**Background**

A systems integrator equips assembly plants with flow racks. Totes travel between the racks on hand trolleys, which ties up staff. It needs a line-guided automated vehicle with roller shelves on two levels. The vehicle draws up between racks, hands over full totes and takes back empty ones. About 20 a year are wanted, at a middle price. Left and right are as seen from in front.

**Goals**

- Carry two each of four containers: shelf bins 360 x 198 x 85 mm, and VDA 4500 totes 396 x 297, 396 x 594 and 297 x 198 mm, all 147 mm high. One weighs at most 15 kg full; the payload is 100 kg.
- Full totes enter from the right and leave to the left, at 1,100 mm above the floor. Empties go the other way at 450 mm. Both heights are at the vehicle's centreline, within 10 mm.
- Never drive off while a tote bridges vehicle and rack.
- Reach 0.6 m/s on straights, climb 1 in 20 and work eight hours a day.
- Turn on the spot within a radius of 2 m.
- With no power at all, one person can roll it away on a level floor.

**Constraints**

- At most 960 mm wide, 2,200 mm long and 2,200 mm high over everything.
- At most 330 kg empty, for the site hoist.
- Routes are coloured lines on dry indoor concrete.
- Charging stations give 48 V DC through contacts that press from the left, 140 mm above the floor, and reach 150 mm in under the vehicle's outline.
- ISO 3691-4 applies. Fingers must not be caught by moving parts at the lower level.
- The maker is a sheet-metal and machine shop. It will buy no moulds or dies, and two fitters build each vehicle with hand tools and a hoist.

**Design reasoning**

## What the vehicle has to push and hold

I budget 250 kg for the empty vehicle but calculate with 290 kg. With 100 kg of payload it weighs 390 x 9.81 = 3,830 N. On 1 in 20, with 0.02 rolling resistance, it needs 3,830 x 0.07 = 268 N. I take half the weight, 1,900 N, on the front wheel and at most 1,500 N on each rear wheel.

A 15 kg tote, held to 0.35 m/s by damped rollers, carries 0.92 J. Stopped in 4.6 mm, that is a peak of 400 N, the design load for each upper stop.

## Two totes set the width, four lanes the length

Two 396 mm totes end to end need 792 mm, so lanes run across an 800 mm vehicle. Four upper lanes lie side by side along it.

| Choice | Taken | Alternative | Why it loses |
|---|---|---|---|
| Moving totes | Gravity, 5° above, 4° below | Powered rollers | One drive per tote position is eight above alone; gravity needs six small stop motors in all |
| Driving | One steered drive wheel, two fixed rear wheels | Two driven wheels amidships | Each drive reaches 290 mm from its wheel's middle; two fill the 580 mm waist, where the batteries lie |
| Base | Welded plate | 40 x 40 profile | Two profiles over the 1,250 mm wheelbase sag about 9 mm (5 x 1,900 x 1,250³ / (384 x 70,000 x 80,000)) |
| Rack | Bolted profile | Welded tube | Slots let the fitters set slope and lane width on the vehicle |

The lower level has only two lanes. Small totes return crosswise in the narrow one and bins inside empty large totes. That saves rails and stops, but the empties must be sorted.

## A drive that fits under a 335 mm deck

The motor lies along the wheel's axis, because upright it would stand through the deck. It gives 1.53 Nm x 30 x 0.9 = 41 Nm. The climb needs 268 N x 0.098 m = 26 Nm. Grip at a friction of 0.4 needs 670 N on the wheel. The 2 Nm brake holds 60 Nm through the gearbox, against 19 Nm of slope.

Two cheeks carry the wheel on both sides. At the peak torque of 100 Nm the floor pushes with 1,020 N, 247 mm below the middle of the steering bearings: 252 Nm. Two 32007 taper bearings, with pressure centres about 34 mm apart, take 7.4 kN each from that moment, well inside their static rating of about 50 kN.

Turning the wheel at standstill needs about 0.7 x 1,900 N x 15 mm = 20 Nm. Worm gear and belt give 0.51 x 50 x 0.55 x 3 x 0.95 = 40 Nm. The range is ±90°, with limit switches just beyond it and hard stops that end the swing at about ±99°.

The 12.7 mm drive plate spans 570 mm. Beside the bearing hole it sees 1,900 x 570 / 4 over 3,160 mm³, or 86 MPa. With the wheel turned across, half of the 252 Nm adds 40 MPa. The side plates are weakest at the window behind the wheel. If the 40 mm strip below it took all the shear, it would see 950 x 110 / 1,269 = 82 MPa.

## Castors that steady, and lift a dead vehicle

Five rigid wheels would not all touch the floor, so the front castors are sprung at 150 N each. At the foot of a ramp met squarely, a castor rises by up to 358 x 0.05 = 18 mm, and has 20 mm.

Each hangs on an M24 spindle. Eleven turns with a socket through the deck give 33 mm: 20 mm takes up the spring and the rest lifts the drive wheel about 10 mm. Rolling then takes about 77 N on the level. A jacked vehicle has no brake. The rear wheels therefore need a parking brake that is set before the castors go down, and then grips whenever the pusher lets go of its lever; on 1 in 20 it must hold 3,830 x 0.05 = 192 N. How it fits the 77 mm wheel bays, and where its lever goes, is still to be worked out.

## Stopping totes without catching fingers

The upper pins are 14 mm steel. A knock of 400 N, 127 mm above the shaft's surface, bends them to 190 MPa. Two blocks on the bearers take that moment, and an Oldham coupling passes only torque to the motor. On the wide lane, two totes press with 26 N. At a friction of 0.3 and a radius of 249 mm that is 1.9 Nm, plus 0.3 to 0.7 Nm from the counterweight as it rises, against 3 Nm.

Below, a steel sector turns inside a 3.6 mm slot, under the 4 mm that admits a fingertip.

The high ends have no back-stops. In tight curves the speed is therefore held to 0.3 m/s. The front lane then moves sideways at 0.34 m/s, and braking runs its bins 0.34² / (2 x 9.81 x 0.107) = 55 mm uphill. They have 239 mm before they tip off. At full speed they would run about 350 mm. A speed limit alone mustn't keep totes from falling, so each lane on both levels needs a one-way catch at its high end that arriving totes press down, and that can't catch fingers on the lower level. Its shape is still to be worked out, and how lightly it must yield is to be tested.

## Made without moulds or dies

| Pieces | Material | Process and what it asks |
|---|---|---|
| Chassis plates, skins | S235 | Laser, bend, weld; tabs locate the plates |
| Axle bosses | S235 | Turned; reamed after welding |
| Covers, rear panel | 5052 | Laser, bend; few stock gauges |
| Most brackets, stands | S235, zinc plated | Laser, bend |
| Lane guides, battery trays | Galvanised steel | Laser, bend; no later finish |
| Posts, bars, bearers | 6063 profile | Saw, drill, tap |
| Fork bridge, cheeks, blocks | 6061 | Milled from plate or bar |
| Kingpin, hub, axles, spindles | C45 | Turned |
| Skirts | EPDM | Cut from sheet |

Motors, gearboxes, bearings, rear wheels, castors, roller tracks, scanner and most controls are bought.

The upper bearers span 1,600 mm. With half the payload on one, it sags 4.8 mm at 25 MPa.

## Power and leads

Two 12 V, 80 Ah batteries hold 1,920 Wh. Eight hours of controls at 96 W and level driving at about 80 W take 1,410 Wh. A contact plate on the left of the waist feeds a 20 A charger.

Four leads reach the fork in one slack loop of conduit, 725 mm long, lying on a tray. A loom runs through a duct on the deck and up a conduit to the rear panel. Beams from the rear posts watch the lane ends, and the PLC drives off only when they are clear and all six stops report shut.

## Building and servicing

Weld the chassis, ream the axle bosses and paint. Bolt in the steering housing and gearmotor, then raise the bench-built fork from below and close its bearings through the deck hatch. Rear wheels, castors, electrics, lower level, end frames, upper level, stops, tracks and panel follow; the covers go on last. Whether two fitters manage this with hand tools and the hoist is to be tried on the first vehicle; raising the fork also takes a trolley jack.

For a tyre change the bearing cheek slides off, and the steering stays together.

## Check against the brief

| Target | Verdict |
|---|---|
| 100 kg, eight containers | To be tested. The drive plate sees 86 + 40 = 126 MPa, against 235 MPa for S235; how many knocks the stop pins last at 190 MPa is still to be worked out |
| 1,100 and 450 mm | Met: 1,098 mm, or 1,093 mm with the upper bearers' 4.8 mm sag, and 452 mm |
| No departure with a tote across the gap | To be tested |
| 0.6 m/s on straights | Met: 0.75 m/s |
| 1 in 20 | Torque met. Ground clearance met at the rubber skirts, which end 25 mm up: at the foot of the ramp the floor under the front ones is 407 x 0.05 = 20 mm higher, so they clear it by about 5 mm. Those at the rear clear a crest midway between the wheels, 1,250 x 0.05 / 4 = 16 mm high, by 9 mm. The line must meet the ramp within 8° of square, where a castor rises by (358 cos 8° + 328 sin 8°) x 0.05 = 20 mm, all its travel. The skids, 8 mm up, stay clear up to 25°, where the floor under one is 354 x sin 25° x 0.05 = 7.5 mm higher than under the drive wheel. The scanner guard clears by 3 mm, to be tested |
| Eight hours | To be tested |
| Turn within 2 m | Met: 1.79 m |
| Moved by one person without power | Met on the level, about 77 N |
| 960 x 2,200 x 2,200 mm | Met: about 875 x 1,965 x 1,985 mm without the side scanners, whose place within the 960 mm is still to be worked out |
| 330 kg | To be weighed; estimated at about 290 kg without the parking brake, catches and side scanners, over my 250 kg budget |
| Coloured line; charging contacts | Line following to be tested. Contacts met: centred at 140 mm, about 130 mm in |
| ISO 3691-4 | Missed without the parking brake, the catches and side scanners, as the one scanner looks ahead while a turn on the spot swings the vehicle sideways; once they are in, to be tested, with braking distance and side tipping |
| Fingers at the lower stops | Met at the slot, 3.6 mm wide; a finger between a rolling tote and a raised stop, or at a catch, is to be tested |
| Middle price | Not costed |

Side tipping is the main doubt. With half the weight on the front wheel, the three-wheel triangle reaches only 164 mm to each side at the balance point. Beyond that, the castors alone would have to catch the lean, and at a ramp's crest they hang a few millimetres clear of the floor. Each side therefore has a fixed skid in line with the drive wheel, 8 mm off the floor: a 9.53 mm plate with its lower edges ground round, welded to side plate and skin. As far out as the rear wheels, the two double the 164 mm to 328 mm, less about 25 mm for the 1.4° of lean that brings one down, if the balance point is 1 m up. Half the weight on one skid, dragged along at a friction of 0.3, bends it to 570 x 162 / 1,430 = 65 MPa. The model that follows has neither the parking brake nor the catches nor the side scanners, and all three hold up its release.

design.py (build123d, millimetres) builds the pieces and their assembly, and ends with product, the parts list, where each made piece names the folder of its shop programs. Its other words: bodies: what moves as one, the first standing still; joins: how the copies of a body hold; joints: a tree, each at 0 in the pose drawn; stops: copies that meet at the end of a range; couples: gears, screws, belts and cables; rolls: how it runs on the floor; cables: drawn only; order: each copy with the way it comes from, and how far; show: about six seconds of the product at work; along: threaded on before the wire is fixed; carries: the load of its use; yearly: how many are made in a year; spec: the ratings, loads, sizes and flows of such a product; drives: what moves each axis; tools: tool points with their payload; unit: two parts of one bought reducer or screw; tolerances: datums, sizes and fits that matter, by piece. Part 1 of 6:

FILE: design.py
"""Line-guided AGV with two sloping roller levels. x across, y from the front face to the rear, z up."""
from functools import cache
from math import acos, asin, cos, degrees, pi, radians, sin, tan

from build123d import *


# Sheet and plate, in stock gauges, and their inside bend radii
T_GUIDE, T_SKIN, T_PLATE, T_SIDE, T_PAD, T_THICK, T_DRIVE, T_WEIGHT = 1.21, 1.9, 3.04, 4.76, 6.35, 9.53, 12.7, 19.05
R_THIN, R_PLATE, R_SIDE = 2, 4, 5
CLEAR = {3: 3.4, 4: 4.5, 5: 5.5, 6: 6.6, 8: 9, 10: 10.5, 12: 13.5}  # clearance holes, by thread
CLINCH = {5: 6.4, 6: 8.7}  # holes for self-clinching nuts, by thread
RIVET_NUT = {5: (7, 11), 6: (9, 12.5)}  # hole and set length of blind rivet nuts, by thread
RIVET_ROOM = 22  # their holes run on into the profile's core, for the unset nut, 16 long at most, and the tool's mandrel
DOWEL, DOWEL_BORE, DOWEL_SLIP = (6, 32), 5.98, 6.03  # ISO 2338, and its pressed and sliding holes

# Base
HALF = 398  # centreline to the inside of the skins and the outside of the posts
NOSE, TAIL = 820, 1775  # where the front housing and the base end
WAIST, SILL, DECK, LOW_DECK = 290, 35, 335, 245
INNER, FLOOR = WAIST - T_SIDE, SILL + T_PLATE
UNDER_DECK, UNDER_LOW_DECK = DECK - T_PLATE, LOW_DECK - T_PLATE
CORNER_STRIP = 360  # where the yellow corner strips begin
BEAM_Z = 170  # underside of the side plates over the steered wheel
BEAM_WINDOWS, BEAM_WINDOW_Z, BEAM_WINDOW_H = ((115, 150), (650, 220)), 255, 90  # middle and length of each
BULKHEADS = (1125, 1508)
TABS_Z, TAB, TAB_PLAY = (90, 190), 30, 0.2
BAYS = ((842, 1040), (1146, 1498), (1518, 1644))  # controls, batteries, charger
BAY_HALF, COVER_HALF, COVER_SCREW_X = 215, 241, 229
COVERS_Y, COVER_SEAM = ((824, 1045), (1129, 1665)), 3
COVER_SCREWS = ([(s * COVER_SCREW_X, y) for s in (-1, 1) for y in (845, 1028)],
                [(s * x, y) for s in (-1, 1) for x, ys in ((COVER_SCREW_X, (1150, 1397, 1644)), (14, (1138, 1656))) for y in ys])
HATCH_HALF, HATCH_Y = 262, (90, 505)
FRONT_COVER_HALF, FRONT_COVER_Y = 330, (64, 530)
FRONT_COVER_SCREWS = [(x, y) for x in (-278, 278) for y in (80, 290, 514)]  # between the lower bearers and tracks, where a key reaches
WHEEL_BAY, HOUSING_Y = 77, (1490, 1550)  # room for a rear wheel; where its housing leaves the waist and runs straight
HOUSING_X = WAIST + WHEEL_BAY + T_PLATE
SKIRT_Z, SKIRT_T, SKIRT_END, REAR_SKIRT_W = (25, 55), 4, 580, 10
TYPE_PLATE, TYPE_PLATE_AT, COVER_PLATE_Y = (115, 60), (723, 296), 200
WING_HOLE, WINDOW_X, DECK_SLOTS = (250, 285), 165, [(-259, 872), (262, 872)]  # cable ways
WING_WAY, DECK_WAY = (70, 40, 15), (70, 24, 10)  # length, width, corner
WINDOW, WINDOW_Z, FRONT_WINDOW, FRONT_WINDOW_Z = (190, 132, 15), 166, (190, 85, 15), 192.5
CONTACT_AT, CONTACT_SIZE, CONTACT_HOLES = (1280, 140), (205, 204), (160, 120)
CONTACT_T, CONTACT_BARS, CONTACT_BAR_W = 10, [41 * k for k in range(-2, 3)], 34
CONTACT_SCREWS = [(CONTACT_AT[0] + a * CONTACT_HOLES[0] / 2, CONTACT_AT[1] + b * CONTACT_HOLES[1] / 2) for a in (-1, 1) for b in (-1, 1)]
HORN_Y, HORN_SCREWS_Z = 175, (191, 251)
EYE_D, EYE_PAD, EYE_EDGE = 12, (36, 30), 15  # lifting points for DIN 580 eyebolts M12, 340 kg each: thread, pad, and from the thread to the wall
EYES = {"front": (HALF - EYE_EDGE, 150), "rear": (WAIST + WHEEL_BAY - EYE_EDGE, 1605)}  # slings from a spreader 1100 wide clear the rack here

# Rear wheels and castors
REAR_AXLE_Y, REAR_WHEEL_D, REAR_WHEEL_W, REAR_HUB = 1660, 200, 50, 56
REAR_WHEEL_X = WAIST + WHEEL_BAY / 2
BOSS_D, BOSS_NOSE, BOSS_END, AXLE_HEAD_D = 30, (WHEEL_BAY - REAR_HUB) / 2, -28, 25  # along the axle, from the side plate
B6204, B6004, B32007 = (20, 47, 14), (20, 42, 12), (35, 62, 18)  # bore, outside, width
CASTOR_X, CASTOR_Y, CASTOR_D, CASTOR_TRAIL, CASTOR_STEM, CASTOR_PAD_W = 328, 76, 75, 24, (12, 15), 54
JACK_D, JACK_TRAVEL, JACK_RELIEF, JACK_WAY = 24, 33, (19.6, 6), 28  # each castor hangs on a spindle M24; the hole for the socket in the deck
JACK_NUT, JACK_COLLAR, JACK_FLANGE, JACK_NECK, JACK_HEX = (36, 36), (42, 4), (40, 10), (20, 12), (17, 14)  # across and long
JACK_Z = BEAM_Z - JACK_COLLAR[1]
CASTOR_TOP = JACK_Z - JACK_FLANGE[1]
SKID_X = (REAR_WHEEL_X - REAR_WHEEL_W / 2, REAR_WHEEL_X + REAR_WHEEL_W / 2)  # as far out as the rear tyres, and clear of the traction motor's swing
SKID_Z = (8, 70, BEAM_Z + 60)  # underside, where it widens to the skin, top

# Steered drive unit, about the steering axis
STEER_Y, STEER_RANGE = 410, 90
WHEEL_D, WHEEL_W, RIM_D, WEB_X = 196, 60, 150, (14, 26)
AXLE_Z = WHEEL_D / 2
FORK_HALF, CHEEK_T, CHEEK_R, CHEEK_TOP = 56, 16, 66, 221
CHEEK_SCREWS_Y, CHEEK_DOWELS_Y = (-38, 38), (-56, 56)
BRIDGE_Z, BRIDGE_NOSE, PIN_R = (201, 217), 108, 108
BRIDGE_MID = sum(BRIDGE_Z) / 2
GEAR_PILOT, GEAR_PCD, OUTPUT_D, OUTPUT_PCD, TRACTION_RATIO = 90, 109, 63, 50, 30  # size 090 flange planetary gearbox
MOTOR_X, MOTOR_PCD = (140, 235, 270, 290), 90  # flange, brake, encoder, end
PILOT_D, PILOT_PLAY, STUB_FLANGE, HUB_DOWEL = 30, 0.03, 8, (6, 16, 6)  # dowel: across, long, and how far it enters the gearbox flange
RECESS_PLAY = 0.08  # E8: the hub's recess and its dowel enter the gearbox flange together
KINGPIN_PCD, KINGPIN_FLANGE, LOCKNUT_D = 60, (76, 8), 30
LOCKNUT_H, TAB_WASHER_T, TAB_SLOT = 7, 1.25, (6.35, 2.8)  # DIN 981 KM 6 and DIN 5406 MB 6; width and depth of the slot for its tab
HOUSING_Z, HOUSING_D, HOUSING_FLANGE_D, HOUSING_PCD = (227, 267), 82, 140, 112
DRIVE_PLATE_Z, DRIVE_PLATE_W, DRIVE_TABS_Y, DRIVE_TAB = 240, 200, (-60, 60), 40
DRIVE_PLATE_TOP = DRIVE_PLATE_Z + T_DRIVE
SEAL_T, SHIM_T, GREASE_ANGLE, GREASE_WAY = 0.3, 0.5, 30, (100, 18)  # the notch for the grease gun: its reach from the axis, and its width
PULLEY_Z, PULLEY_FACE, PULLEY_HUB_D, KEY = (270, 308), 28, 75, (10, 8, 32)  # DIN 6885 key: width, height, length
BELT_PITCH, BELT_W, BELT_Z, TEETH, BELT_CENTRES = 8, 20, 283, (24, 72), 177.4  # HTD 760-8M-20
PULLEY_R = [round(n * BELT_PITCH / 2 / pi - 0.686, 2) for n in TEETH]
GROOVE_D, GROOVE_DEPTH, TOOTH_TIP_R = 5.4, 3.6, 0.9
PULLEY_HOLE_D, PULLEY_HOLE_PCD = 32, 116
WORM_PCD, WORM_FACE, WORM_Z, WORM_OFFSET, WORM_BACK = 85, DRIVE_PLATE_Z, 207, 30, 57
SLIDE_HALF, SLIDE_LUG, TENSION_Z, TENSION_SCREW = 42, 62, 270, (6, 60)
MAGNET, ANGLE_SENSOR, ANGLE_SCREWS_Y = (16, 7.5, 4.5), (26, 46, 7), (-17, 17)  # magnet: across, high, sunk into the kingpin
ANGLE_TURN, ANGLE_ARM_Z, ANGLE_RISER, ANGLE_FOOT_SCREWS = -30, 321, 125, [(146, -12), (146, 12)]
LIMIT_ANGLE, HARD_STOP_ANGLE = 95, 106  # from straight ahead; the pin's edge trips a limit switch just past the range
SENSOR_SCREWS_X, SENSOR_FOOT_Z, SENSOR_TOP_Z, SENSOR_FOOT_HOLES = (-15, 15), 67, 223, [(-18, -35), (18, -35)]
FORK_CLIP, LOOP_CLIP = (-45, 160), (370, 204)  # (y, z) of the screws of the slack loop's two clamps
LOOP_TRAY_Z, LOOP_TRAY_Y, LOOP_TRAY_R = 166, (30, 360, 510), 126  # underside; front edge, rear edges left and right; room for the fork
LOOP_TRAY_X, LOOP_TRAY_LAP_Y = {-1: -WAIST, 1: INNER}, 115  # the faces that its flanges lie on; where the left flange begins, behind the castor
LOOP_HOSE_D, RIM_TRIM, MOTOR_TIE_X = 21.2, (-155, 195), 165  # the loop's corrugated conduit; where the trim on the tray's rim starts, and its angle
LOOP_TRAY_SCREWS = {-1: [(y, LOOP_CLIP[1]) for y in (205, 295)], 1: [(y, LOOP_CLIP[1]) for y in (205, 490)]}
NOSE_CLIPS = [(-232, 70), (232, 70)]  # on the drive plate; they keep the leads from the nose off the belt

# Nose fittings
RAIL_Z, RAIL_LENGTH, RAIL_SECTION, RAIL_SCREWS_X, RAIL_ACCESS_D = 278, 684, (60, 20), (-180, 0, 180), 11
BARREL_X, BARREL_Z, RANGER_X, REFLECTOR_X = 326, 230, 268, -260
LAMPS = {"white": (-27, 222), "amber": (338, 192)}
GUARD_PLATE, GUARD_TRAY = (117, 45, 202), (62, 30, 128)  # half width, bottom, top; half width, underside, reach
BUMPER = (3, 22)  # the flat bar round the tray: thick, high
SCANNER_SCREWS = [(x, z) for x in (-30, 30) for z in (125, 165)]
GUARD_SCREWS = [(x, z) for x in (-98, 98) for z in (65, 182)]
SCANNER_LEAD = (22, 212)
GROMMET_HOLE, NOSE_LEADS = 12, [SCANNER_LEAD, *[(x, BARREL_Z) for x in (-BARREL_X, RANGER_X, BARREL_X)]]

# Rack: light catalogue profile of the 40 series, slot 8, core M8
BAR, POST_DEPTH, WALL, RIB, CORE_D, CAP_T = 40, 60, 2.5, 2, 6.8, 3
SLOT_W, SLOT_LIP, SLOT_DEPTH = 8.2, 4.5, 12
POST_X, CROSSBAR = HALF - BAR / 2, 2 * (HALF - BAR)
FRONT_TOP, REAR_TOP, REAR_FACE = 1175, 1618, 1760
FRONT_CORE_Y, REAR_CORE_Y = POST_DEPTH - BAR / 2, REAR_FACE - POST_DEPTH + BAR / 2
CROSSBARS_Z, REAR_CROSSBAR_Z = (DECK + BAR / 2, 870, FRONT_TOP - BAR / 2), LOW_DECK + BAR / 2
POST_PAD = (28, 56)
POST_GUARD_DEPTH, POST_GUARD_CUT, POST_GUARD_SCREWS_Z = 130, (90, 50), [352 + 266 * k for k in range(4)]
PANEL_Z, PANEL_CUT, PANEL_FLANGE, PANEL_SCREWS_Z = (1040, 1735), 110, 70, (1080, 1330, 1580)
BEACON_Y, BEACON_SCREWS_X = 1798, (-20, 20)
CHANNEL_X, CHANNEL_SECTION, CHANNEL_Z, CHANNEL_SCREWS_Z = -285, (25, 20), (1045, 1720), (1230, 1630)
DUCT_X, DUCT_Y, DUCT_SCREWS = -263, (824, 1560), [(-274, 960), (-274, 1480)]
CHANNEL_WALL, TUBE_WALL, CONDUIT_D = 2, 1.5, 25
CONDUIT_ARM, CONDUIT_Z, CONDUIT_CLIPS_Z, ANTENNA_Z = 60, (540, 880), (620, 820), 1195
LOOM_CLIP = (DECK_SLOTS[0][0] - CONDUIT_ARM, DUCT_Y[1] + 18)  # grips the loom where it leaves the duct
TRUNKING, TRUNKING_Y, TRUNKING_Z = (16, 25), 1718, (545, 900)
RELEASE_Z = 488
BUTTON_Z, BUTTON_AT, BUTTON_SCREWS_Z = 750, {-1: (-320, 160), 1: (391, 84)}, (-25, 25)  # the stop buttons behind the front posts, clear of their guards
POST_LEADS = [(-POST_X, 77), (POST_X, 77), (POST_X, 99)]  # their leads and that of the release switch go through the deck here
GAP_X, GAP_W = 421, (140, 105)  # the beams past the lane ends, and their height on the upper and the lower level

# Upper level, along (u, y, w) of its sloping frame
SHELF_Z, UPPER_SLOPE, SHELF_BAR = 1000, 5, 790
SHELF_BARS_Y = (POST_DEPTH + BAR / 2, REAR_FACE - POST_DEPTH - BAR / 2)
SHELF_SCREW_U = round(POST_X / cos(radians(UPPER_SLOPE)), 1)
BEARERS_U, BEARER_Y = (-330, 0, 330), (63, 1697)
UPPER_SEAT = 1.5 * BAR  # top of the bearers
TOTE_PLAY = 5
UPPER_LANES = ((240, 198), (527, 297), (1005, 594), (1434, 198))  # centre, tote width
UPPER_TRACK, UPPER_TRACK_U = 790, 15
TRACK_T, TRACK_H, TRACK_FOOT, TRACK_SCREW, ROLLER_D, ROLLER_PITCH = 1.2, 36, 61, 13, 28, 33
ROLLERS_Y = (26.5, 59.5)  # from the guide, so that they lie under the totes' feet
GUIDE_H, BIN_GUIDE_H = 70, 50
GUIDE_HEEL, UPPER_SPANS, LOWER_SPANS = 20, ((-165, 250), (165, 250)), ((0, 590),)  # what is left of a guide's foot; middle and length of each span
FLARE, FLARE_ANGLE = 40, 15  # the lead-in at each end of a guide
UPPER_TRACK_HOLES = [s * (u - UPPER_TRACK_U) for u in BEARERS_U[::2] for s in (-1, 1)]
TOTE_H, BIN = 147, (360, 198, 85)  # VDA 4500 R-KLT; the shallow bin of the front lane
TOTE_FOOT, BIN_FOOT = (15, 25, 17), (4, 8, 8)  # its height, and how far it stands in at the ends and at the sides
PIPE_D, PIPES_U, PIPE_W, PIPE_Y, CROSS_PIPES_Y = 28, (-356, 175), -70, (66, 1694), (160, 590, 1600)
HANGER_T, HANGER_SCREWS_U = 16, (-6, 6)
SHAFT_W, SHAFT_U, PIN_U, PIN_D, PIN_REACH = -25, (-408, -5), -392, 14, 160
PIN_FOOT, PIN_SUNK = PIN_D - 0.05, 12
COLLAR_D, COLLAR_L, ARM = 40, 32, 205
ARM_SEAT, ARM_SOCKET, ARM_DOWEL_AT = 45, 22, 31
THRUST_U, BEARING_U = BEARERS_U[0] + BAR / 2 + HANGER_T, BEARERS_U[1] - BAR / 2 - HANGER_T  # the free faces of each shaft's two blocks
BLOCK_W, BLOCK_SCREWS_Y, BUSH, THRUST_COLLAR = 48, (-15, 15), (32, 40, 2), (28, 45, 16)  # bush: outside, flange, its thickness; collar DIN 705
SPIGOT, COUPLING, UPPER_FACE = (12, 14, 0.5), (32, 41), 32  # the shaft's square end: across, long, chamfer; the coupling; the motor's face
WEIGHT_U, WEIGHT_D, WEIGHT_ARM, WEIGHT_DROOP = -66, 96, 125, 35  # on the wide lane's shaft
FLAG_ANGLE = 5  # the second collar's screw stands so far off the shut sensor, which so drops out within 4 degrees
DOG_R, DOG_SCREW = 38, 20  # the collar's screw meets a dowel when the stop is shut, and the encoder counts from there
SHAFTS_Y = (UPPER_LANES[0][0], UPPER_LANES[1][0], UPPER_LANES[2][0] - ARM, UPPER_LANES[3][0])
STOP_FACE, STOP_HOLES = -60, [(y, z) for y in (-11, 29) for z in (-14, 14)]  # 5840 worm gearmotor
STOP_SCREWS_Y, LOWER_EYE_X, UPPER_EYE_X = (-6, 22), 34, 75
LANE_BOX, LANE_BOX_AT, BOX_HANGER_Y, BOX_SCREWS_U = (130, 80, 130), (-288, 1170, -170), 1200, (-342, -326)
BOARD, BOARD_T, BOARD_HOLES = (100, 80), 1.6, [(x, y) for x in (-45, 45) for y in (-35, 35)]
BOARD_MOTORS, BOARD_EYES = [(x, 31) for x in (-30, -10, 10, 30)], [(x, -20) for x in (-30, -10, 10, 30)]
BOARD_SHUTS = [(x + 10, y) for x, y in BOARD_EYES]
BOARD_SUPPLY, BOARD_LINK, BOARD_COUPLER = (-22, -33), (19, -33), (33, -33)
COUPLER_U, COUPLER_SCREWS_U = -180, (-28, 28)
TIES_Y, TIE_ROOM = {"left": (360, 692, 1040, 1318), "middle": (470, 692, 1040, 1318), "lower": (590, 730, 1100)}, 8

# Lower level
LOWER_Z, LOWER_SLOPE, LOWER_BEARER_U, LOWER_BEARER_Y = 395, 4, 320, (150, 1640)
# It takes back empty totes only: the small ones turned crosswise in the narrow lane, and the shallow bins lying inside the large ones.
LOWER_LANES, LOWER_TRACK = ((338, 311), (1255, 608)), 870  # centre, clear width
LOWER_DROP, FINGER_L, FINGER_SWING, FINGER_SHIFT = 26, 88, 50, 34  # the shaft lies so far beside the lane's middle
FINGER_HUB, FINGER_PCD, FINGER_SCREWS_Y = (32, 3, 16, 13), 24, [FINGER_SHIFT + s * 28 for s in (-1, 1)]  # hub: flange, its thickness, boss, length
GUIDE_Y, GUIDE_Z, GUIDE_T = (-38, 106), (-21, 58), 12.7  # the finger's guide, about its shaft
GUIDE_SLOT, GUIDE_SLOT_Y = 3.6, (-19, 90)  # under the 4 mm that ISO 13857 allows a fingertip
GUIDE_SCREWS, FINGER_SENSOR = [(y, 45, 0) for y in (-28, 98)], (7, 45, 0)
STAND_X = round(LOWER_BEARER_U * cos(radians(LOWER_SLOPE)), 1)
STAND_RISE = LOWER_BEARER_U * sin(radians(LOWER_SLOPE))
STAND_FOOT, STAND_SCREWS = 45, [(-10, -32), (10, -32)]

# Electrics: (length, width, height) of each cased unit
LUG, LUG_T = 8, 5
BATTERY, BATTERIES_Y, POLE_X, STRAP_SCREW_X = (350, 167, 179), (1234.5, 1409.5), 150, 198
FOAM, FOAM_SQUEEZED = (300, 40, 6), 4
TRAY_TOP, STRAP_SCREWS = FLOOR + T_GUIDE, [(s * STRAP_SCREW_X, 0) for s in (-1, 1)]
CONTROL_PLATE, CONTROL_Y, DIN_Y, DIN_SCREWS_X = (410, 190), 941, 990, (-172, 172)
CONTROL_SCREWS = [(x, y) for x in (-196, 196) for y in (930, 1027)]
CONTROL_TOP = FLOOR + T_PLATE
CONTROL_BOARD_AT, STANDOFF = (135, 892), 10
MODULES = {"Fuse terminals": (-134, 60, 55), "Converter": (-81, 40, 100), "Safety relay": (-24, 68, 110), "PLC": (73, 120, 70), "Radio": (151, 30, 95)}  # x, width, height
POWER_BOX_X, POWER_BOX_Y, POWER_BOX_TOP = (20, 285), (1047, 1127), 392  # on the strip of deck between controls and batteries
POWER_SCREWS, POWER_WAY, POWER_WAY_AT = [(x, 1061) for x in (85, 205)], (210, 36, 10), (155, 1090)
COVER_TOP, HOOD_SCREW_Y, POWER_Z = LOW_DECK + T_PLATE, POWER_BOX_Y[1] - 20, 316
CASES = {"Traction controller": (110, 76, 48), "Steering controller": (90, 70, 40), "Charger": (220, 120, 75), "Battery plug": (64, 38, 28), "Isolator": (56, 48, 40),
         "Main fuse": (56, 28, 32), "Contactor": (56, 50, 46), "Stop button": (68, 68, 50), "Operator panel": (200, 140, 40), "Distributor": (120, 80, 50),
         "Post button": (64, 36, 26), "Release switch": (64, 36, 25)}


# ---------------------------------------------------------------- modelling helpers

X, Y, Z = Vector(1, 0, 0), Vector(0, 1, 0), Vector(0, 0, 1)
MIN, MID = Align.MIN, Align.CENTER
CUT = Mode.SUBTRACT


def facing(point, way, x_dir=None):
    """A place whose z points along way."""
    way = Vector(way)
    return Plane(point, x_dir=x_dir or (Y if abs(way.X) > 0.9 else X), z_dir=way).location


def spot(frame, *point):
    return (frame * Pos(*point)).position


def aim(frame, way):
    return spot(frame, *way) - frame.position


def circle_of(count, diameter, start=0):
    return [(diameter / 2 * cos(a), diameter / 2 * sin(a)) for a in (radians(start + 360 * k / count) for k in range(count))]


def slab(x, y, z, mode=Mode.ADD):
    """A block between two values on each axis."""
    with Locations((min(x), min(y), min(z))):
        Box(abs(x[1] - x[0]), abs(y[1] - y[0]), abs(z[1] - z[0]), align=MIN, mode=mode)


def rods(d, points, way, length, mode=Mode.ADD):
    """Round bars that start at the points and run along way."""
    with Locations(*[facing(p, way) for p in points]):
        Cylinder(d / 2, length, align=(MID, MID, MIN), mode=mode)


def bores(d, points, way, depth):
    rods(d, points, way, depth, CUT)


def drilled(d, points, way, depth):
    """Blind holes that end in a drill's point."""
    bores(d, points, way, depth)
    with Locations(*[facing(Vector(p) + Vector(way) * depth, way) for p in points]):
        Cone(d / 2, 0, 0.3 * d, align=(MID, MID, MIN), mode=CUT)


def tapped(d, points, way, depth):
    """Blind threads, with the core drilled three pitches further."""
    bores(d, points, way, depth)
    drilled(TAP_DRILL[d], points, way, depth + 3 * PITCH[d])


PITCH = {3: 0.5, 4: 0.7, 5: 0.8, 6: 1, 8: 1.25, 10: 1.5, 12: 1.75, 24: 3}
TAP_DRILL = {3: 2.5, 4: 3.3, 5: 4.2, 6: 5, 8: 6.8, 10: 8.5, 12: 10.2, 24: 21}


def outline(points, plane=Plane.XY):
    """A sketch of a polygon; a third number rounds that corner."""
    with BuildSketch() as sketch:
        corners = [p[:2] for p in points]
        turning = sum(a[0] * b[1] - a[1] * b[0] for a, b in zip(corners, corners[1:] + corners[:1]))
        Polygon(*(corners if turning > 0 else corners[::-1]), align=None)
        for p in points:
            if len(p) > 2:
                fillet(sketch.vertices().sort_by_distance((p[0], p[1], 0))[0], p[2])
    return plane * sketch.sketch


def folded(line, t, r, plane=Plane.XY):
    """The section of a bent sheet whose metal lies to the left of the line, with inside radius r."""
    ways = [(Vector(b) - Vector(a)).normalized() for a, b in zip(line, line[1:])]
    near, far = [], []
    for point, before, after in zip(line, ways[:1] + ways, ways + ways[-1:]):
        shifted = Vector(point) + Z.cross(before + after) * (t / (1 + before.dot(after)))
        turn = before.cross(after).Z
        radii = [(), ()] if abs(turn) < 1e-9 else [(r + t,), (r,)] if turn > 0 else [(r,), (r + t,)]
        near.append((*point, *radii[0]))
        far.append((shifted.X, shifted.Y, *radii[1]))
    return outline(near + far[::-1], plane)


def turned(points):
    """The half section of a round piece, as (diameter, z), to revolve about z."""
    return outline([(p[0] / 2, *p[1:]) for p in points], Plane.XZ)


def hand(part, side):
    """Pieces are drawn for the right; the left one is their mirror image."""
    return part if side > 0 else mirror(part, Plane.YZ)


# ---------------------------------------------------------------- frames of reference

HOME = Location()
STEER = Pos(0, STEER_Y, 0)
AXLE = STEER * facing((0, 0, AXLE_Z), X)
WORM = STEER * Pos(-BELT_CENTRES, 0, 0)
GREASE, ANGLE = STEER * Rot(0, 0, GREASE_ANGLE), STEER * Rot(0, 0, ANGLE_TURN)
UPPER = Pos(0, 0, SHELF_Z) * Rot(0, -UPPER_SLOPE, 0)
LOWER = Pos(0, 0, LOWER_Z) * Rot(0, LOWER_SLOPE, 0)
BOX = UPPER * Pos(*LANE_BOX_AT)
SIDES = (-1, 1)
PANEL_BACK = REAR_FACE + T_PLATE
POWER_BACK = POWER_BOX_Y[1] - T_PLATE
CASE_AT = {
    "Traction controller": [Pos(-118, 888, CONTROL_TOP)],
    "Steering controller": [Pos(13, 888, CONTROL_TOP)],
    "Charger": [Pos(0, sum(BAYS[2]) / 2, FLOOR)],
    "Battery plug": [facing((243, POWER_BACK, POWER_Z), -Y, Z)],
    "Isolator": [facing((197, POWER_BACK, POWER_Z), -Y, Z)],
    "Main fuse": [facing((154, POWER_BACK, POWER_Z), -Y, Z)],
    "Contactor": [facing((x, POWER_BACK, POWER_Z), -Y, Z) for x in (57, 111)],
    "Stop button": [facing((x, PANEL_BACK, 1400), Y) for x in (-215, 215)],
    "Post button": [facing((*BUTTON_AT[s], BUTTON_Z), X * s, Z) for s in SIDES],
    "Release switch": [facing((POST_X, POST_DEPTH, RELEASE_Z), Y, Z)],
    "Operator panel": [facing((0, PANEL_BACK, 1400), Y)],
    "Distributor": [facing((-270, PANEL_BACK, 1150), Y)],
}


def lugs(name):
    """Where the two fixing screws of each cased unit meet the plate that carries it."""
    return [spot(place, s * (CASES[name][0] / 2 + LUG), 0, 0) for place in CASE_AT[name] for s in SIDES]


def in_plan(points):
    return [(p.X, p.Y) for p in points]


def stand_screws(end):
    """The foot screws of both stands at the front (-1) or rear (1) end of the lower bearers."""
    return [(s * STAND_X + x, LOWER_BEARER_Y[end > 0] - end * y) for s in SIDES for x, y in STAND_SCREWS]


# The self-clinching nuts of the level plates, by thread
FLOOR_NUTS = {5: CONTROL_SCREWS + in_plan(lugs("Charger")), 6: [(x, y) for x, _ in STRAP_SCREWS for y in BATTERIES_Y]}
FRONT_DECK_NUTS = {5: FRONT_COVER_SCREWS, 6: stand_screws(-1)}
REAR_DECK_NUTS = {5: DUCT_SCREWS + COVER_SCREWS[0] + COVER_SCREWS[1] + POWER_SCREWS, 6: stand_screws(1) + [LOOM_CLIP]}
CONTROL_NUTS = {5: in_plan(lugs("Traction controller") + lugs("Steering controller")) + [(x, DIN_Y) for x in DIN_SCREWS_X]}


def nut_holes(nuts):
    for d, points in nuts.items():
        with Locations(*points):
            Circle(CLINCH[d] / 2, mode=CUT)


# ---------------------------------------------------------------- welded chassis

def make_side_plate(side):
    with BuildPart() as plate:
        with BuildSketch(Plane.YZ.offset(INNER)):
            add(outline([(T_PLATE, BEAM_Z), (700, BEAM_Z, 40), (760, SILL), (TAIL - T_PLATE, SILL), (TAIL - T_PLATE, UNDER_LOW_DECK),
                         (NOSE, UNDER_LOW_DECK), (NOSE, UNDER_DECK), (T_PLATE, UNDER_DECK)]))
            with Locations(*[(y - T_PLATE / 2, z) for y in (NOSE, *BULKHEADS) for z in TABS_Z]):
                Rectangle(T_PLATE + 2 * TAB_PLAY, TAB + 2 * TAB_PLAY, mode=CUT)
            with Locations(*[(STEER_Y + y, DRIVE_PLATE_Z + T_DRIVE / 2) for y in DRIVE_TABS_Y]):
                Rectangle(DRIVE_TAB + 2 * TAB_PLAY, T_DRIVE + 2 * TAB_PLAY, mode=CUT)
            with Locations(WING_HOLE):
                RectangleRounded(*WING_WAY, mode=CUT)
            for y, length in BEAM_WINDOWS:
                with Locations((y, BEAM_WINDOW_Z)):
                    RectangleRounded(length, BEAM_WINDOW_H, 25, mode=CUT)
            with Locations((REAR_AXLE_Y, REAR_WHEEL_D / 2)):
                Circle(BOSS_D / 2 + TAB_PLAY, mode=CUT)
            with Locations(*LOOP_TRAY_SCREWS[side], *[LOOP_CLIP] * (side > 0)):
                Circle(5 / 2, mode=CUT)
            if side < 0:  # belt tension screw and contact plate
                with Locations((STEER_Y, TENSION_Z)):
                    Circle(TENSION_SCREW[0] / 2, mode=CUT)
                with Locations(*CONTACT_SCREWS):
                    Circle(CLEAR[6] / 2, mode=CUT)
                with Locations(CONTACT_AT):
                    Circle(20, mode=CUT)
        extrude(amount=T_SIDE)
    return hand(plate.part, side)


def make_bulkhead(top=UNDER_LOW_DECK, window=WINDOW, window_z=WINDOW_Z, sensor=False):
    with BuildPart() as plate:
        with BuildSketch(Plane.XZ):
            with Locations((0, FLOOR)):
                Rectangle(2 * INNER, top - FLOOR, align=(MID, MIN))
            with Locations(*[(0, z) for z in TABS_Z]):
                Rectangle(2 * WAIST, TAB)
            with Locations(*[(s * WINDOW_X, window_z) for s in SIDES]):
                RectangleRounded(*window, mode=CUT)
            if sensor:
                nut_holes({6: [(x, BRIDGE_MID) for x in SENSOR_SCREWS_X]})
            else:
                with Locations((0, window_z - 10)):  # air for the charger and the controllers
                    RectangleRounded(100, window[1], window[2], mode=CUT)
        extrude(amount=T_PLATE)
    return plate.part


def make_front_bulkhead():
    return make_bulkhead(UNDER_DECK, FRONT_WINDOW, FRONT_WINDOW_Z, sensor=True)


def make_floor():
    with BuildPart() as plate:
        with BuildSketch():
            with Locations((0, NOSE - T_PLATE)):
                Rectangle(2 * INNER, TAIL - NOSE, align=(MID, MIN))
            with Locations((0, CONTROL_Y)):  # the control plate closes this window and is cooled through it
                RectangleRounded(CONTROL_PLATE[0] - 36, CONTROL_PLATE[1] - 14, 8, mode=CUT)
            with Locations(*[(0, y) for y in BATTERIES_Y]):  # the trays close these
                RectangleRounded(BATTERY[0] - 30, BATTERY[1] - 32, 20, mode=CUT)
            nut_holes(FLOOR_NUTS)
        extrude(amount=T_PLATE)
    return plate.part


FRONT_PLATE_NUTS = GUARD_SCREWS + [(x, RAIL_Z) for x in RAIL_SCREWS_X]


def make_front_plate():
    with BuildPart() as plate:
        with BuildSketch(Plane.XZ):
            with Locations((0, SILL)):
                Rectangle(2 * (HALF - 3), UNDER_DECK - SILL, align=(MID, MIN))
            nut_holes({6: FRONT_PLATE_NUTS})
            with Locations(*LAMPS.values()):  # M16 x 1
                Circle(16 / 2, mode=CUT)
            with Locations(*NOSE_LEADS):
                Circle(GROMMET_HOLE / 2, mode=CUT)
            with Locations((0, 145)):  # room for the scanner's screw heads
                RectangleRounded(80, 60, 6, mode=CUT)
        extrude(amount=-T_PLATE)
    return plate.part


def make_rear_plate():
    with BuildPart() as plate:
        with BuildSketch(Plane.XZ):
            with Locations((0, SILL)):
                Rectangle(2 * HOUSING_X, UNDER_LOW_DECK - SILL, align=(MID, MIN))
            with Locations((0, 150)), GridLocations(0, 16, 1, 6):  # vents for the charger and the batteries
                SlotOverall(200, 6, mode=CUT)
        extrude(amount=T_PLATE)
    return plate.part


def eye_holes(end):
    with Locations(*[(s * EYES[end][0], EYES[end][1]) for s in SIDES]):
        Circle(CLEAR[EYE_D] / 2, mode=CUT)


def make_front_deck():
    with BuildPart() as plate:
        with BuildSketch():
            RectangleRounded(2 * HALF, NOSE - T_SKIN, 3, align=(MID, MIN))
            with Locations((0, sum(HATCH_Y) / 2)):
                RectangleRounded(2 * HATCH_HALF, HATCH_Y[1] - HATCH_Y[0], 20, mode=CUT)
            with Locations(*[(s * POST_X, FRONT_CORE_Y) for s in SIDES]):
                Circle(CLEAR[8] / 2, mode=CUT)
            with Locations(*POST_LEADS):
                Circle(GROMMET_HOLE / 2, mode=CUT)
            with Locations(*[(s * CASTOR_X, CASTOR_Y) for s in SIDES]):
                Circle(JACK_WAY / 2, mode=CUT)
            eye_holes("front")
            nut_holes(FRONT_DECK_NUTS)
        extrude(amount=-T_PLATE)
    return plate.part


def make_rear_deck():
    edge = [(WAIST, NOSE), (WAIST, HOUSING_Y[0]), (HOUSING_X, HOUSING_Y[1]), (HOUSING_X, REAR_FACE - POST_DEPTH), (HALF, REAR_FACE - POST_DEPTH, 4),
            (HALF, REAR_FACE, 4), (HOUSING_X, REAR_FACE), (HOUSING_X, TAIL)]
    with BuildPart() as plate:
        with BuildSketch():
            add(outline(edge + [(-p[0], *p[1:]) for p in edge[::-1]]))
            for front, back in BAYS:
                with Locations((0, (front + back) / 2)):
                    RectangleRounded(2 * BAY_HALF, back - front, 6, mode=CUT)
            with Locations(*DECK_SLOTS):  # for the loom and for the lower lanes' leads
                RectangleRounded(*DECK_WAY, rotation=90, mode=CUT)
            with Locations(*[(s * POST_X, REAR_CORE_Y) for s in SIDES]):
                Circle(CLEAR[8] / 2, mode=CUT)
            with Locations(POWER_WAY_AT):
                RectangleRounded(*POWER_WAY, mode=CUT)
            eye_holes("rear")
            nut_holes(REAR_DECK_NUTS)
        extrude(amount=-T_PLATE)
    return plate.part


def on_pin_circle(angle):
    return [(s * PIN_R * sin(radians(angle)), PIN_R * cos(radians(angle))) for s in SIDES]


LIMIT_SWITCHES, HARD_STOPS = on_pin_circle(LIMIT_ANGLE), on_pin_circle(HARD_STOP_ANGLE)


def make_drive_plate():
    with BuildPart() as plate:
        with BuildSketch():
            Rectangle(2 * INNER, DRIVE_PLATE_W)
            with Locations(*[(0, y) for y in DRIVE_TABS_Y]):
                Rectangle(2 * WAIST, DRIVE_TAB)
            Circle(HOUSING_D / 2 + 0.25, mode=CUT)
            RectangleRounded(*GREASE_WAY, 6, rotation=GREASE_ANGLE, align=(MIN, MID), mode=CUT)
            with PolarLocations(HOUSING_PCD / 2, 6):
                Circle(CLEAR[10] / 2, mode=CUT)
            with Locations((-BELT_CENTRES, 0)):  # the gearmotor slides to tension the belt
                SlotOverall(30, 20, mode=CUT)
                with PolarLocations(WORM_PCD / 2, 4, 45, rotate=False):
                    SlotOverall(19, 9, mode=CUT)
            with Locations(*LIMIT_SWITCHES):  # limit switches, M12 x 1
                Circle(12 / 2, mode=CUT)
            with Locations(*HARD_STOPS):
                Circle(10 / 2, mode=CUT)
            with Locations(*NOSE_CLIPS, *in_plan(spot(Rot(0, 0, ANGLE_TURN), *p, 0) for p in ANGLE_FOOT_SCREWS)):
                Circle(5 / 2, mode=CUT)
            with Locations((200, 0)):
                RectangleRounded(120, 104, 25, mode=CUT)
        extrude(amount=T_DRIVE)
    return plate.part


def make_castor_pad():
    """Spans from the side plate to the skin; drawn about the jack's axis, for the right side."""
    with BuildPart() as pad:
        with BuildSketch():
            with Locations(((WAIST + HALF) / 2 - CASTOR_X, 0)):
                Rectangle(HALF - WAIST, CASTOR_PAD_W)
            Circle(JACK_NUT[0] / 2 + TAB_PLAY, mode=CUT)
        extrude(amount=T_THICK / 2, both=True)
    return pad.part


def make_skid():
    """Stands across between a side plate and its skin, in line with the drive wheel, and catches a lean; drawn about the steering axis, for the right side."""
    half, (inside, outside), (low, lap, top) = T_THICK / 2, SKID_X, SKID_Z
    with BuildPart() as skid:
        extrude(outline([(-half, top), (-half, low, 4), (half, low, 4), (half, top)], Plane.YZ.offset(WAIST)), HALF - WAIST)
        slab((0, inside), (-T_THICK, T_THICK), (0, BEAM_Z), CUT)
        slab((outside, 2 * HALF), (-T_THICK, T_THICK), (0, lap), CUT)
    return skid.part


def jack_nut_profile():
    (body, length), (collar, seat) = JACK_NUT, JACK_COLLAR
    return [(JACK_D, 0), (collar - 1, 0), (collar, 0.5), (collar, seat), (body, seat), (body, length - 1), (body - 2, length), (JACK_D, length)]


def make_jack_nut():
    with BuildPart() as nut:
        revolve(turned(jack_nut_profile()), Axis.Z)
    return nut.part


SPRING_PIN, STEM_THREAD = (6, 32), CASTOR_STEM[1] + 3
JACK_PIN_Z = JACK_NUT[1] + JACK_TRAVEL + SPRING_PIN[0] / 2
JACK_THREAD_END = JACK_PIN_Z - 5
JACK_HEX_Z = JACK_THREAD_END + JACK_NECK[1]
JACK_TOP = JACK_HEX_Z + JACK_HEX[1]


def jack_profile():
    (flange, thick), (root, relief), neck = JACK_FLANGE, JACK_RELIEF, JACK_NECK[0]
    return [(0, -thick), (flange - 1, -thick), (flange, 0.5 - thick), (flange, 0), (root, 0), (root, relief), (JACK_D, relief), (JACK_D, JACK_THREAD_END - 2),
            (neck, JACK_THREAD_END), (neck, JACK_TOP - 1.5), (neck - 3, JACK_TOP), (0, JACK_TOP)]


def jack_hexagon():
    return outline(circle_of(6, JACK_HEX[0] / cos(pi / 6)))


def make_jack_spindle():
    """Runs with its flange tightened against the nut. Eleven turns down, with 2.5 Nm on a socket through the deck, take up the castor's spring and lift
    the drive wheel 10 off the floor: a dead vehicle then rolls and steers by hand on castors and rear wheels, whatever its brake and steering do."""
    with BuildPart() as spindle:
        revolve(turned(jack_profile()), Axis.Z)
        with BuildSketch(Plane.XY.offset(JACK_HEX_Z)):
            Circle(JACK_D / 2)
            add(jack_hexagon(), mode=CUT)
        extrude(amount=JACK_HEX[1], mode=CUT)
        bores(SPRING_PIN[0], [(-JACK_D / 2, 0, JACK_PIN_Z)], X, JACK_D)  # the pin that ends its travel
        tapped(CASTOR_STEM[0], [(0, 0, -JACK_FLANGE[1])], Z, STEM_THREAD)
    return spindle.part


def make_lifting_pad():
    """Welded under a deck and to the wall beside it. Its eyebolt goes in only to hoist or tow the vehicle."""
    with BuildPart() as pad:
        with BuildSketch():
            with Locations((EYE_EDGE - EYE_PAD[0] / 2, 0)):
                RectangleRounded(*EYE_PAD, 3)
            Circle(EYE_D / 2, mode=CUT)
        extrude(amount=-T_DRIVE)
    return pad.part


def make_post_pad():
    """Backs the deck under a post; drawn about the post's screw, for the front right corner."""
    with BuildPart() as pad:
        with BuildSketch():
            with Locations((HALF - POST_X - POST_PAD[0] / 2, T_PLATE - FRONT_CORE_Y + POST_PAD[1] / 2)):
                RectangleRounded(*POST_PAD, 3)
            Circle(CLEAR[8] / 2, mode=CUT)
        extrude(amount=T_PAD / 2, both=True)
    return pad.part


def make_wheel_housing(side):
    with BuildPart() as housing:
        section = folded([(WAIST + 2, HOUSING_Y[0] + 1.5), (HOUSING_X, HOUSING_Y[1]), (HOUSING_X, TAIL - T_PLATE)], T_PLATE, R_PLATE, Plane.XY.offset(SILL))
        extrude(section, UNDER_LOW_DECK - SILL)
        bores(AXLE_HEAD_D, [(HOUSING_X, REAR_AXLE_Y, REAR_WHEEL_D / 2)], -X, T_PLATE)
    return hand(housing.part, side)


AXLE_SOCKET, SOCKET_DRILL = 14.5, B6204[0] - 0.5


def boss_profile():
    return [(0, BOSS_END), (BOSS_D - 2, BOSS_END), (BOSS_D, BOSS_END + 1), (BOSS_D, 0), (36, 0), (36, BOSS_NOSE - 2), (27, BOSS_NOSE - 2), (27, BOSS_NOSE), (0, BOSS_NOSE)]


def make_axle_boss():
    """Its socket is reamed after welding, in line with the hole in the wheel housing."""
    mouth = [(0, 0, BOSS_NOSE)]
    with BuildPart() as boss:
        revolve(turned(boss_profile()), Axis.Z)
        bores(10, mouth, -Z, BOSS_NOSE - BOSS_END)
        drilled(SOCKET_DRILL, mouth, -Z, AXLE_SOCKET)
        with Locations(*mouth):
            CounterSinkHole(B6204[0] / 2, B6204[0] / 2 + 0.5, AXLE_SOCKET, 90)
    return boss.part


def make_skin(side):
    outside = HALF + T_SKIN
    with BuildPart() as skin:
        extrude(folded([(CORNER_STRIP, -T_SKIN), (outside, -T_SKIN), (outside, NOSE), (WAIST, NOSE)], T_SKIN, R_THIN, Plane.XY.offset(SILL)), DECK - SILL)
        if side < 0:
            bores(CLEAR[5], [(HALF, HORN_Y, z) for z in HORN_SCREWS_Z], X, T_SKIN)
    return hand(skin.part, side)


# ---------------------------------------------------------------- covers and nose fittings

def make_cover(sketch, screws_at):
    with BuildPart() as cover:
        with BuildSketch():
            add(sketch)
            with Locations(*screws_at):
                Circle(CLEAR[5] / 2, mode=CUT)
        extrude(amount=T_PLATE)
    return cover.part


def make_front_cover():
    """Its front corners are cut away round the stands, so that it slides back and out under the lower level."""
    (front, back), inside, behind = FRONT_COVER_Y, STAND_X - BAR / 2 - 3, LOWER_BEARER_Y[0] + 3
    edge = [(inside, front, 5), (inside, behind, 3), (FRONT_COVER_HALF, behind, 5), (FRONT_COVER_HALF, back, 5)]
    return make_cover(outline(edge + [(-x, y, r) for x, y, r in edge[::-1]]), FRONT_COVER_SCREWS)


def make_control_cover():
    front, back = COVERS_Y[0]
    return make_cover(outline([(-COVER_HALF, front, 5), (COVER_HALF, front, 5), (COVER_HALF, back, 5), (-COVER_HALF, back, 5)]), COVER_SCREWS[0])


def make_battery_cover():
    """The right one of two; the left one is the same piece turned round."""
    (front, back), inside = COVERS_Y[1], COVER_SEAM / 2
    return make_cover(outline([(inside, front, 5), (COVER_HALF, front, 5), (COVER_HALF, back, 5), (inside, back, 5)]), [p for p in COVER_SCREWS[1] if p[0] > 0])


def make_skirt(length):
    with BuildPart() as skirt:
        with BuildSketch():
            RectangleRounded(length, SKIRT_Z[1] - SKIRT_Z[0], 3, align=(MID, MIN))
        extrude(amount=SKIRT_T)
    return skirt.part


SIDE_SKIRT = SKIRT_END - 8


def make_front_skirt():
    return make_skirt(2 * (HALF - 4))


def make_side_skirt():
    return make_skirt(SIDE_SKIRT)


REAR_SKIRT_H = SILL - SKIRT_Z[0]


def make_rear_skirt():
    """Bonded under the waist and the wheel housing."""
    with BuildPart() as skirt:
        extrude(folded([(WAIST, NOSE), (WAIST, HOUSING_Y[0]), (HOUSING_X, HOUSING_Y[1]), (HOUSING_X, TAIL)], REAR_SKIRT_W, R_PLATE), REAR_SKIRT_H / 2, both=True)
    return skirt.part


def make_scanner_guard():
    half, bottom, top = GUARD_PLATE
    tray_half, tray_z, reach = GUARD_TRAY
    with BuildPart() as guard:
        extrude(folded([(tray_half - reach, tray_z), (0, tray_z), (0, bottom)], T_PLATE, R_PLATE, Plane.YZ), tray_half, both=True)
        with BuildSketch(Plane.XY.offset(tray_z)):
            with Locations((0, tray_half - reach)):
                Circle(tray_half)
                Rectangle(2 * tray_half, tray_half, align=(MID, MIN), mode=CUT)
        extrude(amount=T_PLATE)
        with BuildSketch(Plane.XZ):
            with Locations((0, bottom)):
                RectangleRounded(2 * half, top - bottom, 6, align=(MID, MIN))
            with Locations(*GUARD_SCREWS):
                Circle(CLEAR[6] / 2, mode=CUT)
            with Locations(*SCANNER_SCREWS):
                Circle(CLEAR[5] / 2, mode=CUT)
        extrude(amount=T_PLATE)
    return guard.part


BUMPER_R, BUMPER_LEG = GUARD_TRAY[0] - BUMPER[0] / 2, GUARD_TRAY[2] - GUARD_TRAY[0] - R_PLATE - T_PLATE


def make_scanner_bumper():
    """Stands on the rim of the guard's tray, below the scan plane."""
    thick, high = BUMPER
    with BuildPart() as bumper:
        with BuildSketch():
            for r, mode in ((BUMPER_R + thick / 2, Mode.ADD), (BUMPER_R - thick / 2, CUT)):
                with Locations((0, BUMPER_LEG)):
                    SlotCenterToCenter(2 * BUMPER_LEG, 2 * r, rotation=90, mode=mode)
            with Locations((0, BUMPER_LEG)):
                Rectangle(4 * BUMPER_R, 4 * BUMPER_R, align=(MID, MIN), mode=CUT)
        extrude(amount=high)
    return bumper.part


def slot_section(face):
    """The T-slot of size 8 in a face that looks along +y."""
    half = [(SLOT_W / 2, face), (SLOT_W / 2, face - SLOT_LIP), (10, face - SLOT_LIP), (10, face - 9), (7, face - SLOT_DEPTH)]
    return outline(half + [(-x, y) for x, y in half[::-1]])


def rail_section():
    width, depth = RAIL_SECTION
    with BuildSketch() as section:
        RectangleRounded(width, depth, 3, align=(MID, MIN))
        add(slot_section(depth), mode=CUT)
        with Locations(*[(s * 20, depth / 2) for s in SIDES]):
            RectangleRounded(14, depth - 6, 1.5, mode=CUT)
    return section.sketch


def make_sensor_rail():
    stations = [(0, RAIL_SECTION[1], RAIL_LENGTH / 2 + x) for x in RAIL_SCREWS_X]
    with BuildPart() as rail:
        extrude(rail_section(), RAIL_LENGTH)
        bores(RAIL_ACCESS_D, stations, -Y, SLOT_LIP)
        bores(CLEAR[6], stations, -Y, RAIL_SECTION[1])
    return rail.part


def make_sensor_tab():
    with BuildPart() as tab:
        with BuildSketch():
            with Locations((0, (BARREL_Z - RAIL_Z) / 2)):
                RectangleRounded(32, RAIL_Z - BARREL_Z + 36, 6)
            Circle(CLEAR[6] / 2, mode=CUT)
            with Locations((0, BARREL_Z - RAIL_Z)):  # M18 x 1
                Circle(18 / 2, mode=CUT)
        extrude(amount=T_PLATE)
    return tab.part


# ---------------------------------------------------------------- steered drive unit and rear axles

NECK_Z, KINGPIN_TOP = PULLEY_Z[1] - 2, PULLEY_Z[1] + 12
LOCKNUT_Z, CONE_TOP = PULLEY_Z[1] + TAB_WASHER_T, HOUSING_Z[0] + B32007[2]


def kingpin_profile():
    flange_d, flange_t = KINGPIN_FLANGE
    seat, base, shoulder, slip = B32007[0] + 0.01, BRIDGE_Z[1], HOUSING_Z[0] - SEAL_T, B32007[0] - 0.02  # k5 for the lower cone, g6 for the upper one and the pulley
    return [(0, base - 5), (PILOT_D - 1.1, base - 5), (PILOT_D - 0.1, base - 4.5), (PILOT_D - 0.1, base), (flange_d, base), (flange_d, base + flange_t), (44, base + flange_t),
            (44, shoulder), (seat, shoulder), (seat, CONE_TOP), (slip, CONE_TOP + 1), (slip, NECK_Z - 1), (slip - 1, NECK_Z), (27.7, NECK_Z),
            (27.7, NECK_Z + 3), (LOCKNUT_D, NECK_Z + 3), (LOCKNUT_D, KINGPIN_TOP - 1), (LOCKNUT_D - 2, KINGPIN_TOP), (0, KINGPIN_TOP)]


KEY_Z, KEY_SUNK = sum(PULLEY_Z) / 2 - 1, 5

def make_kingpin():
    with BuildPart() as pin:
        revolve(turned(kingpin_profile()), Axis.Z)
        bores(6, [(x, y, BRIDGE_Z[1]) for x, y in circle_of(6, KINGPIN_PCD)], Z, KINGPIN_FLANGE[1])
        bores(MAGNET[0], [(0, 0, KINGPIN_TOP)], -Z, MAGNET[2])
        with BuildSketch(Plane.YZ.offset(B32007[0] / 2 - KEY_SUNK)):
            with Locations((0, KEY_Z)):
                SlotOverall(KEY[2], KEY[0], rotation=90)
        extrude(amount=KEY_SUNK, mode=CUT)
        with BuildSketch(Plane.YZ.offset(TAB_SLOT[1] - LOCKNUT_D / 2)):  # for the lock washer's inner tab
            with Locations((0, KINGPIN_TOP)):
                SlotCenterToCenter(2 * (KINGPIN_TOP - PULLEY_Z[1]), TAB_SLOT[0], rotation=90)
        extrude(amount=-B32007[0] / 2, mode=CUT)
    return pin.part


def housing_profile():
    (low, high), seat, width = HOUSING_Z, B32007[1] - 0.03, B32007[2]  # N7 for the cups
    return [(seat + 1, low), (HOUSING_FLANGE_D - 2, low), (HOUSING_FLANGE_D, low + 1), (HOUSING_FLANGE_D, DRIVE_PLATE_Z), (HOUSING_D, DRIVE_PLATE_Z),
            (HOUSING_D, high - 1), (HOUSING_D - 2, high),
            (seat + 1, high), (seat, high - 0.5), (seat, high - width), (54, high - width), (54, low + width), (seat, low + width), (seat, low + 0.5)]


NIPPLE_AT, NIPPLE_THREAD, GREASE_HOLE = spot(Rot(0, 0, GREASE_ANGLE), HOUSING_D / 2, 0, sum(HOUSING_Z) / 2), 5.5, 2


def make_bearing_housing():
    """Grease goes in between the two bearings."""
    inward = aim(GREASE, -X)
    with BuildPart() as housing:
        revolve(turned(housing_profile()), Axis.Z)
        bores(10, [(x, y, HOUSING_Z[0]) for x, y in circle_of(6, HOUSING_PCD)], Z, DRIVE_PLATE_Z - HOUSING_Z[0])
        tapped(6, [NIPPLE_AT], inward, NIPPLE_THREAD)
        bores(GREASE_HOLE, [NIPPLE_AT], inward, HOUSING_D / 2)
    return housing.part


def spacer_profile(bore, outside, length):
    return [(bore + 0.6, 0), (outside, 0), (outside, length), (bore + 0.6, length), (bore, length - 0.3), (bore, 0.3)]


# The locknut clamps pulley, spacers, seals and cones hard against the kingpin's shoulder; the shims between the cones set the bearings' preload.
PULLEY_SPACER = (B32007[0] + 0.2, 44, PULLEY_Z[0] - HOUSING_Z[1] - SEAL_T)
CONE_SPACER = (*PULLEY_SPACER[:2], HOUSING_Z[1] - HOUSING_Z[0] - 2 * B32007[2] - SHIM_T)


def make_spacer(sizes):
    with BuildPart() as spacer:
        revolve(turned(spacer_profile(*sizes)), Axis.Z)
    return spacer.part


def make_pulley_spacer():
    return make_spacer(PULLEY_SPACER)


def make_cone_spacer():
    return make_spacer(CONE_SPACER)


def make_motor_slide():
    """Lies on the drive plate under the gearbox's four M8. The tension screw, whose head is reached through the hatch beside them, draws its lug
    toward the side plate with 550 N, a light 0.7 Nm, before they clamp it."""
    with BuildPart() as slide:
        extrude(folded([(-SLIDE_LUG, TENSION_Z + 9), (-SLIDE_LUG, DRIVE_PLATE_TOP), (SLIDE_HALF, DRIVE_PLATE_TOP)], T_PLATE, R_PLATE, Plane.XZ), SLIDE_HALF, both=True)
        bores(20, [(0, 0, DRIVE_PLATE_TOP)], Z, T_PLATE)
        bores(CLEAR[8], [(x, y, DRIVE_PLATE_TOP) for x, y in circle_of(4, WORM_PCD, 45)], Z, T_PLATE)
        bores(CLEAR[TENSION_SCREW[0]], [(-SLIDE_LUG, 0, TENSION_Z)], X, T_PLATE)
    return slide.part


def make_angle_bracket():
    """Holds the angle sensor over the magnet on the kingpin, and is stainless for the magnet's sake."""
    line = [(-18, ANGLE_ARM_Z), (ANGLE_RISER, ANGLE_ARM_Z), (ANGLE_RISER, DRIVE_PLATE_TOP), (ANGLE_RISER + 32, DRIVE_PLATE_TOP)]
    with BuildPart() as bracket:
        extrude(folded(line, T_PLATE, R_PLATE, Plane.XZ), 24, both=True)
        bores(MAGNET[0] + 4, [(0, 0, ANGLE_ARM_Z)], Z, T_PLATE)
        bores(4, [(0, y, ANGLE_ARM_Z) for y in ANGLE_SCREWS_Y], Z, T_PLATE)
        bores(CLEAR[5], [(*p, DRIVE_PLATE_TOP) for p in ANGLE_FOOT_SCREWS], Z, T_PLATE)
    return bracket.part


def make_loop_tray():
    """The slack loop's conduit slides on it, and the traction motor swings beneath it.
    Each flange lies on the left face of its side plate, so the tray goes in however far apart they are welded."""
    (front, left_rear, right_rear), low, top, relief = LOOP_TRAY_Y, LOOP_TRAY_Z, LOOP_CLIP[1] + 10, R_THIN + T_SKIN + 2
    left, right = LOOP_TRAY_X[-1] - T_SKIN, LOOP_TRAY_X[1]
    with BuildPart() as tray:
        extrude(folded([(left, top), (left, low), (right, low), (right, top)], T_SKIN, R_THIN, Plane.XZ.offset(-right_rear)), right_rear - front - relief)
        extrude(folded([(front, low + 22), (front, low), (front + relief, low)], T_SKIN, R_THIN, Plane.YZ), INNER - relief, both=True)
        bores(2 * LOOP_TRAY_R, [(0, STEER_Y, low)], Z, T_SKIN)
        slab((left, relief - INNER), (front, LOOP_TRAY_LAP_Y), (low, top), CUT)
        slab((left, 0), (left_rear, right_rear), (low, top), CUT)
        slab((0, 0.75 * LOOP_TRAY_R), (STEER_Y, right_rear), (low, top), CUT)
        for s in SIDES:
            bores(CLEAR[5], [(LOOP_TRAY_X[s], *p) for p in LOOP_TRAY_SCREWS[s] + [LOOP_CLIP] * (s > 0)], -X, T_SKIN)
    return tray.part


BRIDGE_HALF, BRIDGE_T = FORK_HALF - CHEEK_T, BRIDGE_Z[1] - BRIDGE_Z[0]
